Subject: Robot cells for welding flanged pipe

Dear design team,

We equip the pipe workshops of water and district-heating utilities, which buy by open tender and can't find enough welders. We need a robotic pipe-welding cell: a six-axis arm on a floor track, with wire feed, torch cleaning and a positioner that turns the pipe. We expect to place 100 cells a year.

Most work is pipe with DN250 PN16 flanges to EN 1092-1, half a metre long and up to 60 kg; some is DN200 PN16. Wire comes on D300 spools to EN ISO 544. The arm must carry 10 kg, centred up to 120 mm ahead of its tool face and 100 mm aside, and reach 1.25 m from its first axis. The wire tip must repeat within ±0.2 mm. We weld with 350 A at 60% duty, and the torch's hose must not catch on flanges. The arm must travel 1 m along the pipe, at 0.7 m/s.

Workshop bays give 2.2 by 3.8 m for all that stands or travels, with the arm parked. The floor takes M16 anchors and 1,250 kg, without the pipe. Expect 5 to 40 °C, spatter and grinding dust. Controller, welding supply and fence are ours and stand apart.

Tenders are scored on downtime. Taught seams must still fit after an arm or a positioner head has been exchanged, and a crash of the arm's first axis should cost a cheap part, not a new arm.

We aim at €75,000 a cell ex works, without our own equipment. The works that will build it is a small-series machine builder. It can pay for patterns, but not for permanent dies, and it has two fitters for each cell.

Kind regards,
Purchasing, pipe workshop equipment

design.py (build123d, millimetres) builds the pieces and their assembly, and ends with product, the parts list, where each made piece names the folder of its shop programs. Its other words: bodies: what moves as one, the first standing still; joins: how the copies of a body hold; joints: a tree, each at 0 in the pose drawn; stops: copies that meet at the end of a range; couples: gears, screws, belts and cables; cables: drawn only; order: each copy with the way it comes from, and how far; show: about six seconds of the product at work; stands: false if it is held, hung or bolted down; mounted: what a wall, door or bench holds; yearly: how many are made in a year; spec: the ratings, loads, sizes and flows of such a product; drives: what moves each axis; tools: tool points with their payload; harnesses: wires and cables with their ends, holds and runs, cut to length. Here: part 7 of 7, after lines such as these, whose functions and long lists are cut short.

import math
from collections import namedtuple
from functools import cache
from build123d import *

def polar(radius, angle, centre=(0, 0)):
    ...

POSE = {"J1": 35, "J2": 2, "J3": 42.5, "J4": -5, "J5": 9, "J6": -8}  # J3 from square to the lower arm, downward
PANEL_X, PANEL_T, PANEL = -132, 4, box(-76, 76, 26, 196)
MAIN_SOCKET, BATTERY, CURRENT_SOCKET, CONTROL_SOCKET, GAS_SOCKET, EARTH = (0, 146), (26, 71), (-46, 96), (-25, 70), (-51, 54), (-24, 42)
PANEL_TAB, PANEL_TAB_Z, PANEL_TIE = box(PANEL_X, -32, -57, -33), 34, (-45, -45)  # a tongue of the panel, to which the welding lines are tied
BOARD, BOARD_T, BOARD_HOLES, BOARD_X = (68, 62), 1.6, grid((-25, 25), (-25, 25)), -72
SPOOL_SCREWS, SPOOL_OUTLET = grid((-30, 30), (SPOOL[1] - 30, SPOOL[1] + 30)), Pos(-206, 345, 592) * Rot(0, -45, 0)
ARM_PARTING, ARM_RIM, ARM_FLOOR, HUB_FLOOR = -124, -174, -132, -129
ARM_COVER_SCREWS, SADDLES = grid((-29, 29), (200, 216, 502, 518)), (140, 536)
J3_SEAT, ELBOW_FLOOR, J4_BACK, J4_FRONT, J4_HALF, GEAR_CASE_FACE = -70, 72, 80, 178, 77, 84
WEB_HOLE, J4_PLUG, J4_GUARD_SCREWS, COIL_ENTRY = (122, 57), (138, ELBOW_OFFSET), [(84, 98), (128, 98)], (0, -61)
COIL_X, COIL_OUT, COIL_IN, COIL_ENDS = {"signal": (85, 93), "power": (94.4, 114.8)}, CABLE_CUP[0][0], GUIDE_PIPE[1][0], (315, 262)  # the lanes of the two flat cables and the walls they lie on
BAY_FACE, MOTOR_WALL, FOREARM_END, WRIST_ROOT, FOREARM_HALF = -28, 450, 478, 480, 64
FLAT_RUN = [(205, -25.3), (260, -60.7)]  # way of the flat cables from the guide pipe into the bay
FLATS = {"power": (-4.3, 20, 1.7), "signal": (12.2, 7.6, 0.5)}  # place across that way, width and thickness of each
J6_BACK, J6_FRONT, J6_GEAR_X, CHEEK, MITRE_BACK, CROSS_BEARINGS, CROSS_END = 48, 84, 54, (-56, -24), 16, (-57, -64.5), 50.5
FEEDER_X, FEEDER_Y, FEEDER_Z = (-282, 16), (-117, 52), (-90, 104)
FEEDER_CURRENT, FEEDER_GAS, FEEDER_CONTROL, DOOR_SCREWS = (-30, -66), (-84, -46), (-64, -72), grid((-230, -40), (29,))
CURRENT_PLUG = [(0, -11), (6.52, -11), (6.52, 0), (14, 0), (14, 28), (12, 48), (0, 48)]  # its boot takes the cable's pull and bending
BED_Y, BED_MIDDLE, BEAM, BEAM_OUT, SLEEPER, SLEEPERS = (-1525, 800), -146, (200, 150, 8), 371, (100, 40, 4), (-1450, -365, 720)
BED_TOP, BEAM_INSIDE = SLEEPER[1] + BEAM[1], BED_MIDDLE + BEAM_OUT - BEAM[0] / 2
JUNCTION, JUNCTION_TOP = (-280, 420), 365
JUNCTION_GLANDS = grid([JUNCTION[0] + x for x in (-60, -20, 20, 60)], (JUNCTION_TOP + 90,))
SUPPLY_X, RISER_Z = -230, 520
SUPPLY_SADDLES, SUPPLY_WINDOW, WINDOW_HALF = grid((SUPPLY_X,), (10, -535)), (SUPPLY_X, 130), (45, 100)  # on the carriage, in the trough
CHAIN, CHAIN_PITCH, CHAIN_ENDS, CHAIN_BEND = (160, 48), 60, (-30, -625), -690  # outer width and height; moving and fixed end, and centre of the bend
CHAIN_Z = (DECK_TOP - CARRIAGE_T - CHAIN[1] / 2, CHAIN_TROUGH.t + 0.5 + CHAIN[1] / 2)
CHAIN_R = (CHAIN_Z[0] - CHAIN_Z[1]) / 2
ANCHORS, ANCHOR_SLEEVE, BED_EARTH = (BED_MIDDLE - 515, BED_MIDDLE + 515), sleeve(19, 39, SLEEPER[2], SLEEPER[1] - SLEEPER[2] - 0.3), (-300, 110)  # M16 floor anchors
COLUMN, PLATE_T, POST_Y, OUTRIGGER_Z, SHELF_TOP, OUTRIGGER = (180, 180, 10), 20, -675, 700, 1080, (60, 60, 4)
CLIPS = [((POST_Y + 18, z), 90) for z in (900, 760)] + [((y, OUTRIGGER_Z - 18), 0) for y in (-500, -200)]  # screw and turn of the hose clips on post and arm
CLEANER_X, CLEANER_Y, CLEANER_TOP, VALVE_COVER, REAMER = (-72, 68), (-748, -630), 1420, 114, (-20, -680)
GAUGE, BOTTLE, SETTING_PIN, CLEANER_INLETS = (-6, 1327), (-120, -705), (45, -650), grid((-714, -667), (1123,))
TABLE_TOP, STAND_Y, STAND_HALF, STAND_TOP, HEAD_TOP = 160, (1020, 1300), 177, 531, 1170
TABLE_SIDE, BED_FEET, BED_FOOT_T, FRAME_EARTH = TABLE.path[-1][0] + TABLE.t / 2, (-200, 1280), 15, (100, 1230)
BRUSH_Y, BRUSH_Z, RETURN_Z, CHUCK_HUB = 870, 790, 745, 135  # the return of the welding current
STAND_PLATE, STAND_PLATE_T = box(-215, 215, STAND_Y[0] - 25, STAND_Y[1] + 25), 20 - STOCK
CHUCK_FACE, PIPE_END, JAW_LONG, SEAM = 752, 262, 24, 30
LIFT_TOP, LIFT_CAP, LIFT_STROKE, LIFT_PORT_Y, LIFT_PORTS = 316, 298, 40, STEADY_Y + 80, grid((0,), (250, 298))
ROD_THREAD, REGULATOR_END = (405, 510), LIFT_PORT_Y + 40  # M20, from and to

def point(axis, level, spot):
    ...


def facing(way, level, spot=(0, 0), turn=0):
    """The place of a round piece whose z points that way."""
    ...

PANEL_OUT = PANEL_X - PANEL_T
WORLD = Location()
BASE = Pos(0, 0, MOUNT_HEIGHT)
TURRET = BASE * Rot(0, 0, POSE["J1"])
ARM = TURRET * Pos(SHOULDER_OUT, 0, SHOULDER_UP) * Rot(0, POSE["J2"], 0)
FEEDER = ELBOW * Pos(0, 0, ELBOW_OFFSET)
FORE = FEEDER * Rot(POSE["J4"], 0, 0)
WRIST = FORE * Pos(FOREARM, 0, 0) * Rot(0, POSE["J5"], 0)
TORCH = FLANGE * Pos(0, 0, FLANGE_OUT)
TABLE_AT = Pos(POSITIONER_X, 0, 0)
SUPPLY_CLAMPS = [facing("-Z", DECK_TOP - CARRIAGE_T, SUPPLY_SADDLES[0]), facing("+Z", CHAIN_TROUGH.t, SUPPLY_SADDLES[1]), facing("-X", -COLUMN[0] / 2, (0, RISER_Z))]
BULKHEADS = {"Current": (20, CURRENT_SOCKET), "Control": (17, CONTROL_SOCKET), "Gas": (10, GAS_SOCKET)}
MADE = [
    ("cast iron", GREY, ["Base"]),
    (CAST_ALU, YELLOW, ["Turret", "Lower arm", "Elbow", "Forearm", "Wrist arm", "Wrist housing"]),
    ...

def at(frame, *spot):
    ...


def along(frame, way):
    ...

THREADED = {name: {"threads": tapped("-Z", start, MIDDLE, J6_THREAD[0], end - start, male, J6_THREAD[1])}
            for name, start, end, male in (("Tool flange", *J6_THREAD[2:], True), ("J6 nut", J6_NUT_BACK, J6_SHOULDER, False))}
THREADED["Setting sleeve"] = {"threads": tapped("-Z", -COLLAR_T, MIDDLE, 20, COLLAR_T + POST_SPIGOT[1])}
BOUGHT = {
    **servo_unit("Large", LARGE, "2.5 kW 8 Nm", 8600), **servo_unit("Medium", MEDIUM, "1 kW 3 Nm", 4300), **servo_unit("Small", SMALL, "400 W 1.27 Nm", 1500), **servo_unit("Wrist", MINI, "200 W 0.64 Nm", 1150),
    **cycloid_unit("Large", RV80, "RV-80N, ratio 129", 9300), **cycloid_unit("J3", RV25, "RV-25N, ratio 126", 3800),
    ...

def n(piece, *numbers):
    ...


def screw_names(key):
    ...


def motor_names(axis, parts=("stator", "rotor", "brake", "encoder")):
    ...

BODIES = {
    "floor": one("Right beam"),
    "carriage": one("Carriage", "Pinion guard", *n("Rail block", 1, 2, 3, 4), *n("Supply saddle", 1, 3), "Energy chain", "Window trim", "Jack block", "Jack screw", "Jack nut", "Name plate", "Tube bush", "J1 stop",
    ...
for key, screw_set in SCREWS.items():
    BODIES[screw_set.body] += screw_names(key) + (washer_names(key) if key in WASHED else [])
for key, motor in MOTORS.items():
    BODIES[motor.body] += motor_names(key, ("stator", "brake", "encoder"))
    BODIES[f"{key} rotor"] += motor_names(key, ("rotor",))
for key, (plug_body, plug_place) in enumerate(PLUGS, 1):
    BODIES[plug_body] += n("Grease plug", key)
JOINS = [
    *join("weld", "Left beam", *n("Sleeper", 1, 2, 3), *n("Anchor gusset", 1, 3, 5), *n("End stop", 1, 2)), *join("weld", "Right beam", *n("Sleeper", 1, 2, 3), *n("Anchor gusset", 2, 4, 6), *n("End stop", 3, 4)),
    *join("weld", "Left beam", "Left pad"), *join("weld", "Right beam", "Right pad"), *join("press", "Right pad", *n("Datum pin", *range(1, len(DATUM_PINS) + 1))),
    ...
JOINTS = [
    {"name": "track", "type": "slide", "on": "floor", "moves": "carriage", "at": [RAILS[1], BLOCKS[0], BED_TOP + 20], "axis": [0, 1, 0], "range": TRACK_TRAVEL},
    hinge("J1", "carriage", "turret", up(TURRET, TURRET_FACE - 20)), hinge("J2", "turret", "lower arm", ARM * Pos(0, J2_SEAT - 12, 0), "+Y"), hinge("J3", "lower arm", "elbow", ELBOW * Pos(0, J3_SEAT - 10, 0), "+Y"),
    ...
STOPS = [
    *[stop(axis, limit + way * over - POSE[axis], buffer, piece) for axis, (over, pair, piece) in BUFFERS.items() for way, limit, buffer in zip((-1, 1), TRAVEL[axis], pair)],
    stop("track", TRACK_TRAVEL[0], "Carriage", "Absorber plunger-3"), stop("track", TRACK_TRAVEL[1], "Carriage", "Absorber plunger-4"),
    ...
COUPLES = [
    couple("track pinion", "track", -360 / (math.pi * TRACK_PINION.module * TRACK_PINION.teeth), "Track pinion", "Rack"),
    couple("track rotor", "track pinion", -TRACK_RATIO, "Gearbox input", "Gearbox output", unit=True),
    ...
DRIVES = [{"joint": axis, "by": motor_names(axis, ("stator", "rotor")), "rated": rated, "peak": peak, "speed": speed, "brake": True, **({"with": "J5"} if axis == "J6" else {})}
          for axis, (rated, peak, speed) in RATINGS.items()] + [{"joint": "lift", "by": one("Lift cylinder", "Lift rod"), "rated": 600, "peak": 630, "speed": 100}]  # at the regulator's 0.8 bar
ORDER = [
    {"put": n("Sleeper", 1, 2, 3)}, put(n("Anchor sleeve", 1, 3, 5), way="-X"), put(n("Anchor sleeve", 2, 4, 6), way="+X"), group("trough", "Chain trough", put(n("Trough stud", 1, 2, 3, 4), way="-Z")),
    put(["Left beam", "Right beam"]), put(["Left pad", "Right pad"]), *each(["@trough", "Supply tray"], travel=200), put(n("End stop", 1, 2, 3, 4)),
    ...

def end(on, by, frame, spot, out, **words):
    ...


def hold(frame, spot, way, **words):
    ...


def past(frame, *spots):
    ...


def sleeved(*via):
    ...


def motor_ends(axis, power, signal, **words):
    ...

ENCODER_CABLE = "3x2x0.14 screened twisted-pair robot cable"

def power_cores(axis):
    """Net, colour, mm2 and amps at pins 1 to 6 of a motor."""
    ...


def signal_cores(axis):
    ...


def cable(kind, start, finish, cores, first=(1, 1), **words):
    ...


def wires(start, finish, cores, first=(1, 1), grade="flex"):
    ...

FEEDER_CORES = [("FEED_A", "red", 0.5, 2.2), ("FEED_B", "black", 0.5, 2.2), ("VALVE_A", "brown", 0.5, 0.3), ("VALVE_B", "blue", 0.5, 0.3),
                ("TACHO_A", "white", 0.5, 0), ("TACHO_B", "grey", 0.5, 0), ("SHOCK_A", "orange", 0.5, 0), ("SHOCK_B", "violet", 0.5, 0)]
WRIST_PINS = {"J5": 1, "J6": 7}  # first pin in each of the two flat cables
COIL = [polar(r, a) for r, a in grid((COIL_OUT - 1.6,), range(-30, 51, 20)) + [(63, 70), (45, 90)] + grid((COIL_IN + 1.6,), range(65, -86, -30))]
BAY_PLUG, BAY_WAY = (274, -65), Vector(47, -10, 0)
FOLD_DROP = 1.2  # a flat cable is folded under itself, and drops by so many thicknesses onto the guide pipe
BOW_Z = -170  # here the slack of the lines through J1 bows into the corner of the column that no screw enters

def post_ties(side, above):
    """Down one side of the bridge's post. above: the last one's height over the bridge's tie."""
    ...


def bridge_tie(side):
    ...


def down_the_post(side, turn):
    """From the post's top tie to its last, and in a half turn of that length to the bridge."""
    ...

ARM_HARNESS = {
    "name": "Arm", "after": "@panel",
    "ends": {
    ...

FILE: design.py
# The welding kit's four lines, all of torsion grade, are tied to the panel, run down the other side of the bridge's post, and rise through J1 in a loose PTFE braid of their own.
# Their loop to the feeder meets the lower arm once J3 is back by some 100 degrees; the controller therefore ends J3 at -75, and TRAVEL is what the joint itself allows.
WELD_LEADS = {
    "name": "Welding", "after": "@panel",
    "ends": {
        **{f"{name} in": end(f"{name} socket", by, BASE, (PANEL_OUT + 14, *BULKHEADS[name][1]), "+X") for name, by in (("Current", "screw"), ("Control", "mould"), ("Gas", "fitting"))},
        "Current out": end("Current plug", "screw", FEEDER, (FEEDER_X[0] - 12 - CURRENT_PLUG[-1][1], *FEEDER_CURRENT), "-X"),
        "Control out": end("Feeder case", "M17 8", FEEDER, (FEEDER_X[0] - 12, *FEEDER_CONTROL), "-X", fitted_in_place=True),
        "Gas out": end("Gas valve", "fitting", FEEDER, (FEEDER_X[0] - 30, *FEEDER_GAS), "-X"),
    },
    "holds": {
        "panel": hold(BASE, (*PANEL_TIE, PANEL_TAB_Z + PANEL_T + 11), (1, -0.3, 0), tie="Panel tab-1"), "turret": hold(TURRET, (-54, -140, 311), "-Y", tie="Tie bridge-1"),
        **post_ties(-24.5, 22), "bridge": bridge_tie(-13.5),
        **{f"saddle {k}": hold(ARM, (0, ARM_RIM - 13, z), "+Z", by=f"Cable saddle-{k}") for k, z in enumerate(SADDLES, 1)}, "feeder": hold(FEEDER, (-385, -30, -185), (-1, 0.3, 1)),
    },
    "runs": [
        ["Current in", 98, "panel"], ["Control in", 86, "panel"], ["Gas in", 80, "panel"],
        {"via": ["panel", 328, *past(BASE, (10, -84, 62), (70, -70, 95), (80, -15, 90)), *down_the_post(-19, 182), 1078, *past(BASE, (-60, 0, BOW_Z), (-7, -9, 195)),
                 *past(TURRET, (-11, -4, 335), (-18, -14, 395), (-42, -46, 412), (-58, -82, 372)), "turret"], "cover": "braid"},
        {"via": ["turret", 570, *past(TURRET, (25, -250, 305), (120, -268, 335), (168, -212, 450)), "saddle 1", 397, "saddle 2",
                 660, *past(ARM, (-58, -215, 598), (-210, -210, 605), (-310, -140, 690)), "feeder"], "cover": "ties"},
        ["feeder", 215, *past(FEEDER, (-425, -22, -110)), "Current out"], ["feeder", 205, *past(FEEDER, (-425, -45, -120)), "Control out"], ["feeder", 260, *past(FEEDER, (-430, -50, -100)), "Gas out"],
    ],
    "wires": wires("Current in", "Current out", 2 * [("WELD", "silicone black", 35, 135)]),
    "cables": [cable("8x0.5 robot cable", "Control in", "Control out", FEEDER_CORES), {"kind": "black PU hose 10x6.5", "d": 10, "from": "Gas in", "to": "Gas out"}],
}
BATTERY_LEAD = {
    "name": "Battery", "after": "Encoder board-1",
    "ends": {"holder": end("Battery box", "lead", BASE, (BOARD_X - 14, BATTERY[0], BATTERY[1] - 29), "-Z", row="+Y"), "board": {"board": "Encoder board-1", "ref": "J8"}},
    "holds": {}, "runs": [["holder", 60, *past(BASE, (BOARD_X + 6, BATTERY[0], BATTERY[1] - 45)), "board"]], "wires": wires("holder", "board", [("CELLS", "red", 0.25, 0.01), ("GND", "black", 0.25, 0.01)]),
}


def flat_cores(cores, mm2):
    return [(net, colour, mm2, amps) for axis in WRIST_PINS for net, colour, size, amps in cores(axis)]


# Two flat cables cross J4: one of twelve extra-fine-stranded 600 V silicone cores, bonded side by side, for the wrist's motors and brakes, and one of twisted pairs in a screen for their encoders.
def wrist_harnesses(kind, entry, plug, lengths, cores, leads, **cover):
    """One flat cable and its leads to the wrist's motors. entry: its place across the lid's slot; cores, leads: the wires or cables of each."""
    x, (side, wide, thick), flat, wrist = sum(COIL_X[kind]) / 2, FLATS[kind], f"Flat {kind}", f"Wrist {kind}"
    drop = FOLD_DROP * thick
    y = -COIL_IN - thick / 2 - drop
    to_bay = [(x, y - 0.2, -22), (x, y - 0.2, side), (FLAT_RUN[0][0], y, side), (FLAT_RUN[1][0], FLAT_RUN[1][1] - drop, side)]
    sockets = {f"{axis} {kind}": motor_ends(axis, "Micro-Fit 2x3", "DF11 2x3")[f"{axis} {kind}"] for axis in WRIST_PINS}
    return [{
        "name": flat, "after": "@cup",
        "ends": {"elbow": end("Socket box", "mould", FEEDER, (J4_BACK - 3, entry, COIL_ENTRY[1]), "+X", row="+Y", after="Socket box-1"),
                 "bay": end("Forearm", plug, FORE, (*BAY_PLUG, side), -BAY_WAY, row="+Z", mates=f"{wrist}.bay", fitted_in_place=True)},
        "holds": {"cup": hold(FEEDER, (x, *polar(COIL_OUT - thick / 2, COIL_ENDS[0])), (0, 1, 1), by="Cup clip-1", row="+X"),
                  "pipe": hold(FORE, (x, *polar(COIL_IN + thick / 2, COIL_ENDS[1])), (0, *polar(1, COIL_ENDS[1] - 90)), by="Pipe clip-1", row="+X")},
        "runs": [{"via": ["elbow", 0, *past(FEEDER, (x, entry, COIL_ENTRY[1]), (x, 21, -61), (x, 37, -53)), "cup"], "dressed": True, **cover},
                 {"via": ["cup", 262, *past(FEEDER, *[(x, *spot) for spot in COIL]), "pipe"], **cover},
                 {"via": ["pipe", 0, *past(FORE, *to_bay), "bay"], "dressed": True, **cover}],
        **cores,
    }, {
        "name": wrist, "after": "@cup", "ends": {"bay": end("Forearm", plug, FORE, (*BAY_PLUG, side), BAY_WAY, row="+Z", mates=f"{flat}.bay"), **sockets},
        "holds": {}, "runs": [["bay", length, socket] for length, socket in zip(lengths, sockets)], **leads,
    }]


WRIST_POWER = wrist_harnesses("power", -6, "Micro-Fit 2x6", (55, 44), {"wires": wires("elbow", "bay", flat_cores(power_cores, 0.34), grade="silicone 600 V")},
                              {"wires": [wire for axis, pin in WRIST_PINS.items() for wire in wires("bay", f"{axis} power", power_cores(axis), (pin, 1))]}, cover="bonded")
WRIST_SIGNAL = wrist_harnesses("signal", 10, "DF11 2x6", (50, 69), {"cables": [cable("screened twisted-pair ribbon 12-way 0.635 pitch", "elbow", "bay", flat_cores(signal_cores, 0.05))]},
                               {"cables": [cable(ENCODER_CABLE, "bay", f"{axis} signal", signal_cores(axis), (pin, 1)) for axis, pin in WRIST_PINS.items()]})


def gland(k):
    return end("Junction box", "mould", WORLD, point("Y", JUNCTION[1] - 98, JUNCTION_GLANDS[k]), "-Y")


def motor_cables(axis, power, signal):
    return [cable("6x1.5 screened servo cable", power, f"{axis} power", power_cores(axis)), cable(ENCODER_CABLE, signal, f"{axis} signal", signal_cores(axis), (7 if power == signal else 1, 1))]


TRACK_LEADS = {
    "name": "Track", "after": "@junction",
    "ends": {"power": gland(2), "signal": gland(3), **motor_ends("track", "M23 6", "M12 8", exit="+Z", after=motor_names("track")[0])},
    "holds": {},
    "runs": [["power", 725, *past(WORLD, (-160, 205, 400), (20, 200, 315), (95, 250, 320)), "track power"], ["signal", 695, *past(WORLD, (-140, 215, 420), (20, 212, 340), (85, 250, 345), (95, 320, 500)), "track signal"]],
    "cables": motor_cables("track", "power", "signal"),
}
POSITIONER_LEADS = {
    "name": "Positioner", "after": "@steady",
    "ends": {"cabinet": {"by": "open", "at": at(TABLE_AT, -70, 1480, 230), "out": [0, -1, 0]}, **motor_ends("positioner", "M23 6", "M12 8"),
             "earth": end(screw_names("frame earth")[0], "ring M6", TABLE_AT, (*FRAME_EARTH, TABLE_TOP + STAND_PLATE_T), (-1, -0.5, 0), row="+Z"),
             "up": end("Lift regulator", "fitting", TABLE_AT, point("Y", REGULATOR_END, LIFT_PORTS[0]), "+Y"), "down": end("Lift cylinder", "fitting", TABLE_AT, point("Y", LIFT_PORT_Y, LIFT_PORTS[1]), "+Y")},
    "holds": {"window": hold(TABLE_AT, (-70, 1320, 262), "-Y"), "lift": hold(TABLE_AT, (0, 760, 274), "-Y"),
              "stand": hold(TABLE_AT, (-162, 1160, 420), "+Z", tie="Stand side-1"), "fork": hold(TABLE_AT, (0, 1175, 700), "+Z")},
    "runs": [["cabinet", 168, "window", 280, "stand", 375, *past(TABLE_AT, (-15, 1160, 545)), "fork", 135, "positioner power"], ["fork", 190, "positioner signal"],
             ["window", 250, "earth"], {"via": ["window", 570, "lift"], "cover": "ties"}, ["lift", 132, "up"], ["lift", 170, "down"]],
    "wires": [["PE", "cabinet.13", "earth.1", "6 mm2 flex green-yellow"]],
    "cables": motor_cables("positioner", "cabinet", "cabinet") + [{"kind": "blue PU hose", "d": 8, "from": "cabinet", "to": port} for port in ("up", "down")],
}
WELD_RETURN = {
    "name": "Return", "after": "Return grommet-1",
    "ends": {"supply": {"by": "open", "at": at(TABLE_AT, 70, 1480, 230), "out": [0, -1, 0]}, "brush": end("Brush holder", "screw", TABLE_AT, (0, BRUSH_Y + 46, RETURN_Z), "+Y")},
    "holds": {"stand": hold(TABLE_AT, (161, 1160, 420), "+Z", tie="Stand side-2")},
    "runs": [["supply", 440, *past(TABLE_AT, (80, 1290, 270)), "stand", 560, *past(TABLE_AT, (18, 1150, 550), (5, 1125, 700), (0, 1040, RETURN_Z)), "brush"]],
    "cables": [{"kind": "flex welding cable 70 mm2", "d": 14, "from": "supply", "to": "brush"}],
}
SUPPLY_LINES = [*2 * [("robot", "12-core robot power chain cable, 1.5 and 0.5 mm2", 11)], ("robot", "12-core robot power chain cable, 0.75 and 0.5 mm2", 10),  # J1 with J5, J2 with J6, J3 with J4
                ("robot", "7-pair screened robot signal chain cable, 1.0 mm2 for the 5 V pair and 0.14 mm2 for the rest", 9), *2 * [("Current", "welding chain cable 35 mm2", 11.5)], ("Control", "8-core feeder chain cable", 8),
                ("Gas", "black PU hose", 10), ("track power", "servo chain cable", 10), ("track signal", "encoder chain cable", 5), ("cleaner", "cleaner chain cable", 9), ("air", "blue PU hose", 8)]
SUPPLY_HARNESS = {
    "name": "Supply", "after": "Cleaner case-1",
    "ends": {
        "cabinets": {"by": "open", "at": [SUPPLY_X, BED_Y[1], CHAIN_Z[1] + SLEEPER[1]], "out": [0, -1, 0]},
        "robot": end("Main socket", "heavy-duty 72", BASE, (PANEL_OUT - 108, *MAIN_SOCKET), "-X", drawn="Main plug-1", row="+Y"),
        **{name: end(f"{name} socket", by, BASE, (PANEL_OUT - 24, *BULKHEADS[name][1]), "-X") for name, by in (("Current", "mould"), ("Control", "M17 8"), ("Gas", "fitting"))},
        "earth": end(screw_names("earth")[0], "ring M6", BASE, (PANEL_OUT, *EARTH), (-1, 0, -0.6), row="-X"),
        "bed earth": end(screw_names("bed earth")[0], "ring M6", WORLD, (BEAM_INSIDE, *BED_EARTH), (-1, 0.6, 0.2), row="-X"),
        "track power": gland(0), "track signal": gland(1),
        "cleaner": end("Cleaner inlet-1", "M17 8", WORLD, (CLEANER_X[1] + 24, *CLEANER_INLETS[0]), "+X", exit="-Z"),
        "air": end("Cleaner inlet-2", "fitting", WORLD, (CLEANER_X[1] + 24, *CLEANER_INLETS[1]), "+X"),
    },
    "holds": {
        "carriage": hold(WORLD, (*SUPPLY_SADDLES[0], CHAIN_Z[0]), "-Y", by="Supply saddle-1"), "tray": hold(WORLD, (*SUPPLY_SADDLES[1], CHAIN_Z[1]), "-Y", by="Supply saddle-2"),
        "column": hold(SUPPLY_CLAMPS[2], (0, 0, 22), "+Y", by="Supply saddle-3"),
        "bed": hold(WORLD, (SUPPLY_X, -100, CHAIN_Z[1] + SLEEPER[1]), "-Y"), "deck": hold(WORLD, (SUPPLY_X + 20, 105, 335), (1, -1, 2)), "panel": hold(WORLD, (-270, 0, 740), (-1, 0, 2)),
        **{f"clip {k}": hold(facing("+X", OUTRIGGER[0] / 2, *clip), (0, 18, 9.5), "+X", by=f"Hose clip-{k}") for k, clip in enumerate(CLIPS, 1)},
    },
    "runs": [
        sleeved("cabinets", 902, "bed", 446, *past(WORLD, (SUPPLY_X, SLEEPERS[1] - 45, CHAIN_Z[1] + SLEEPER[1])), "tray"), ["bed", 425, *past(WORLD, (-100, -220, 100)), "bed earth"],
        {"via": ["tray", round(sum(y - CHAIN_BEND for x, y in SUPPLY_SADDLES) + math.pi * CHAIN_R), "carriage"], "chain": True},
        {"via": ["carriage", 205, *past(WORLD, (SUPPLY_X, 100, 245)), "deck", 252, "column", 290, "panel"], "cover": "ties"}, ["column", 635, *past(WORLD, (-200, 30, 640), (-340, 30, 760), (-350, 5, 900)), "robot"],
        ["panel", 220, "Current"], ["panel", 165, "Control"], ["panel", 185, "Gas"], ["panel", 170, "earth"], ["deck", 345, "track power"], ["deck", 325, "track signal"],
        ["column", 415, *past(WORLD, (-112, -60, 615), (-50, -130, 625), (38, -140, 640)), "clip 4", 301, "clip 3", 215, "clip 2", 141, "clip 1", 245, "cleaner"], ["clip 1", 310, *past(WORLD, (150, -670, 1060)), "air"],
    ],
    "wires": [["PE", f"cabinets.{k}", f"{to}.1", "6 mm2 flex green-yellow"] for k, to in enumerate(("earth", "bed earth"), 1)],
    "cables": [{"kind": kind, "d": d, "from": "cabinets", "to": to} for to, kind, d in SUPPLY_LINES],
}
HARNESSES = [ARM_HARNESS, WELD_LEADS, BATTERY_LEAD, *WRIST_POWER, *WRIST_SIGNAL, TRACK_LEADS, POSITIONER_LEADS, WELD_RETURN, SUPPLY_HARNESS]

# Liners through which the welding wire is drawn from the spool and pushed to the torch.
CABLES = [
    {"d": 12, "finish": "black plastic", "through": [[body, at(frame, *spot), along(frame, way)] for body, frame, spot, way in (
        ("turret", TURRET * SPOOL_OUTLET, (0, 0, 24), "+Z"), ("turret", TURRET, (-400, 355, 1000), (0, -0.1, 1)), ("elbow", TURRET, (-216, 155, 1400), (1, -1, 0.5)), ("elbow", FEEDER, (FEEDER_X[0] - 22, 0, 0), "+X"))]},
    {"d": 30, "finish": "black rubber", "through": [[body, at(frame, *spot), along(frame, way)] for body, frame, spot, way in (
        ("elbow", FEEDER, (54, 0, 0), "+X"), ("forearm", FORE, (WRIST_ROOT, 0, 0), "+X"), ("wrist", WRIST, (J6_BACK, 0, 0), "+X"), ("flange", TORCH, (0, 0, 60), "+Z"))]},
]
LIFTED, OVER_CLEANER, IN_CLEANER = (dict(zip(POSE, angles)) for angles in ((0, -14, -22, 0, 25, -60), (-107.2, -20.3, -20.4, -30, 73.8, 4.2), (-108.4, -26.8, -6.7, -30, 60.1, -3)))

product = {
    "name": "Robotic pipe-welding cell with a six-axis hollow-wrist arm",
    "yearly": 100,
    "pieces": {**{name: {"folder": name.lower().replace(" ", "_"), "material": material, "finish": finish, **THREADED.get(name, {})} for material, finish, names in MADE for name in names}, **BOUGHT},
    "bodies": BODIES,
    "joins": JOINS,
    "joints": JOINTS,
    "stops": STOPS,
    "couples": COUPLES,
    "drives": DRIVES,
    "tools": [{"on": "Tool flange-1", "at": at(TORCH), "payload_kg": 10}],
    "cables": CABLES,
    "harnesses": HARNESSES,
    "order": ORDER,
    "show": [
        {"move": {"track": SEAM}, "seconds": 0.3},
        {"move": {"positioner": 360}, "seconds": 2.4, "steady": True},
        {"move": {"track": 0}, "seconds": 0.3},
        {"move": {**LIFTED, "lift": -LIFT_STROKE}, "seconds": 0.6},
        {"move": {"track": -620, **OVER_CLEANER}, "seconds": 1.2},
        {"move": IN_CLEANER, "seconds": 0.5},
        {"move": OVER_CLEANER, "seconds": 0.5},
        {"move": {"track": 0, **LIFTED}, "seconds": 1.2},
        {"move": dict.fromkeys([*POSE, "lift"], 0), "seconds": 0.6},
    ],
    "stands": False,
    "mounted": [*n("Sleeper", 1, 2, 3), *n("Bed foot", 1, 2, 3, 4)],  # on M16 floor anchors
    "spec": {"grams": 1010000},  # the arm's 130 kg, and an estimated 880 kg of track, pedestal, welding set and positioner
}
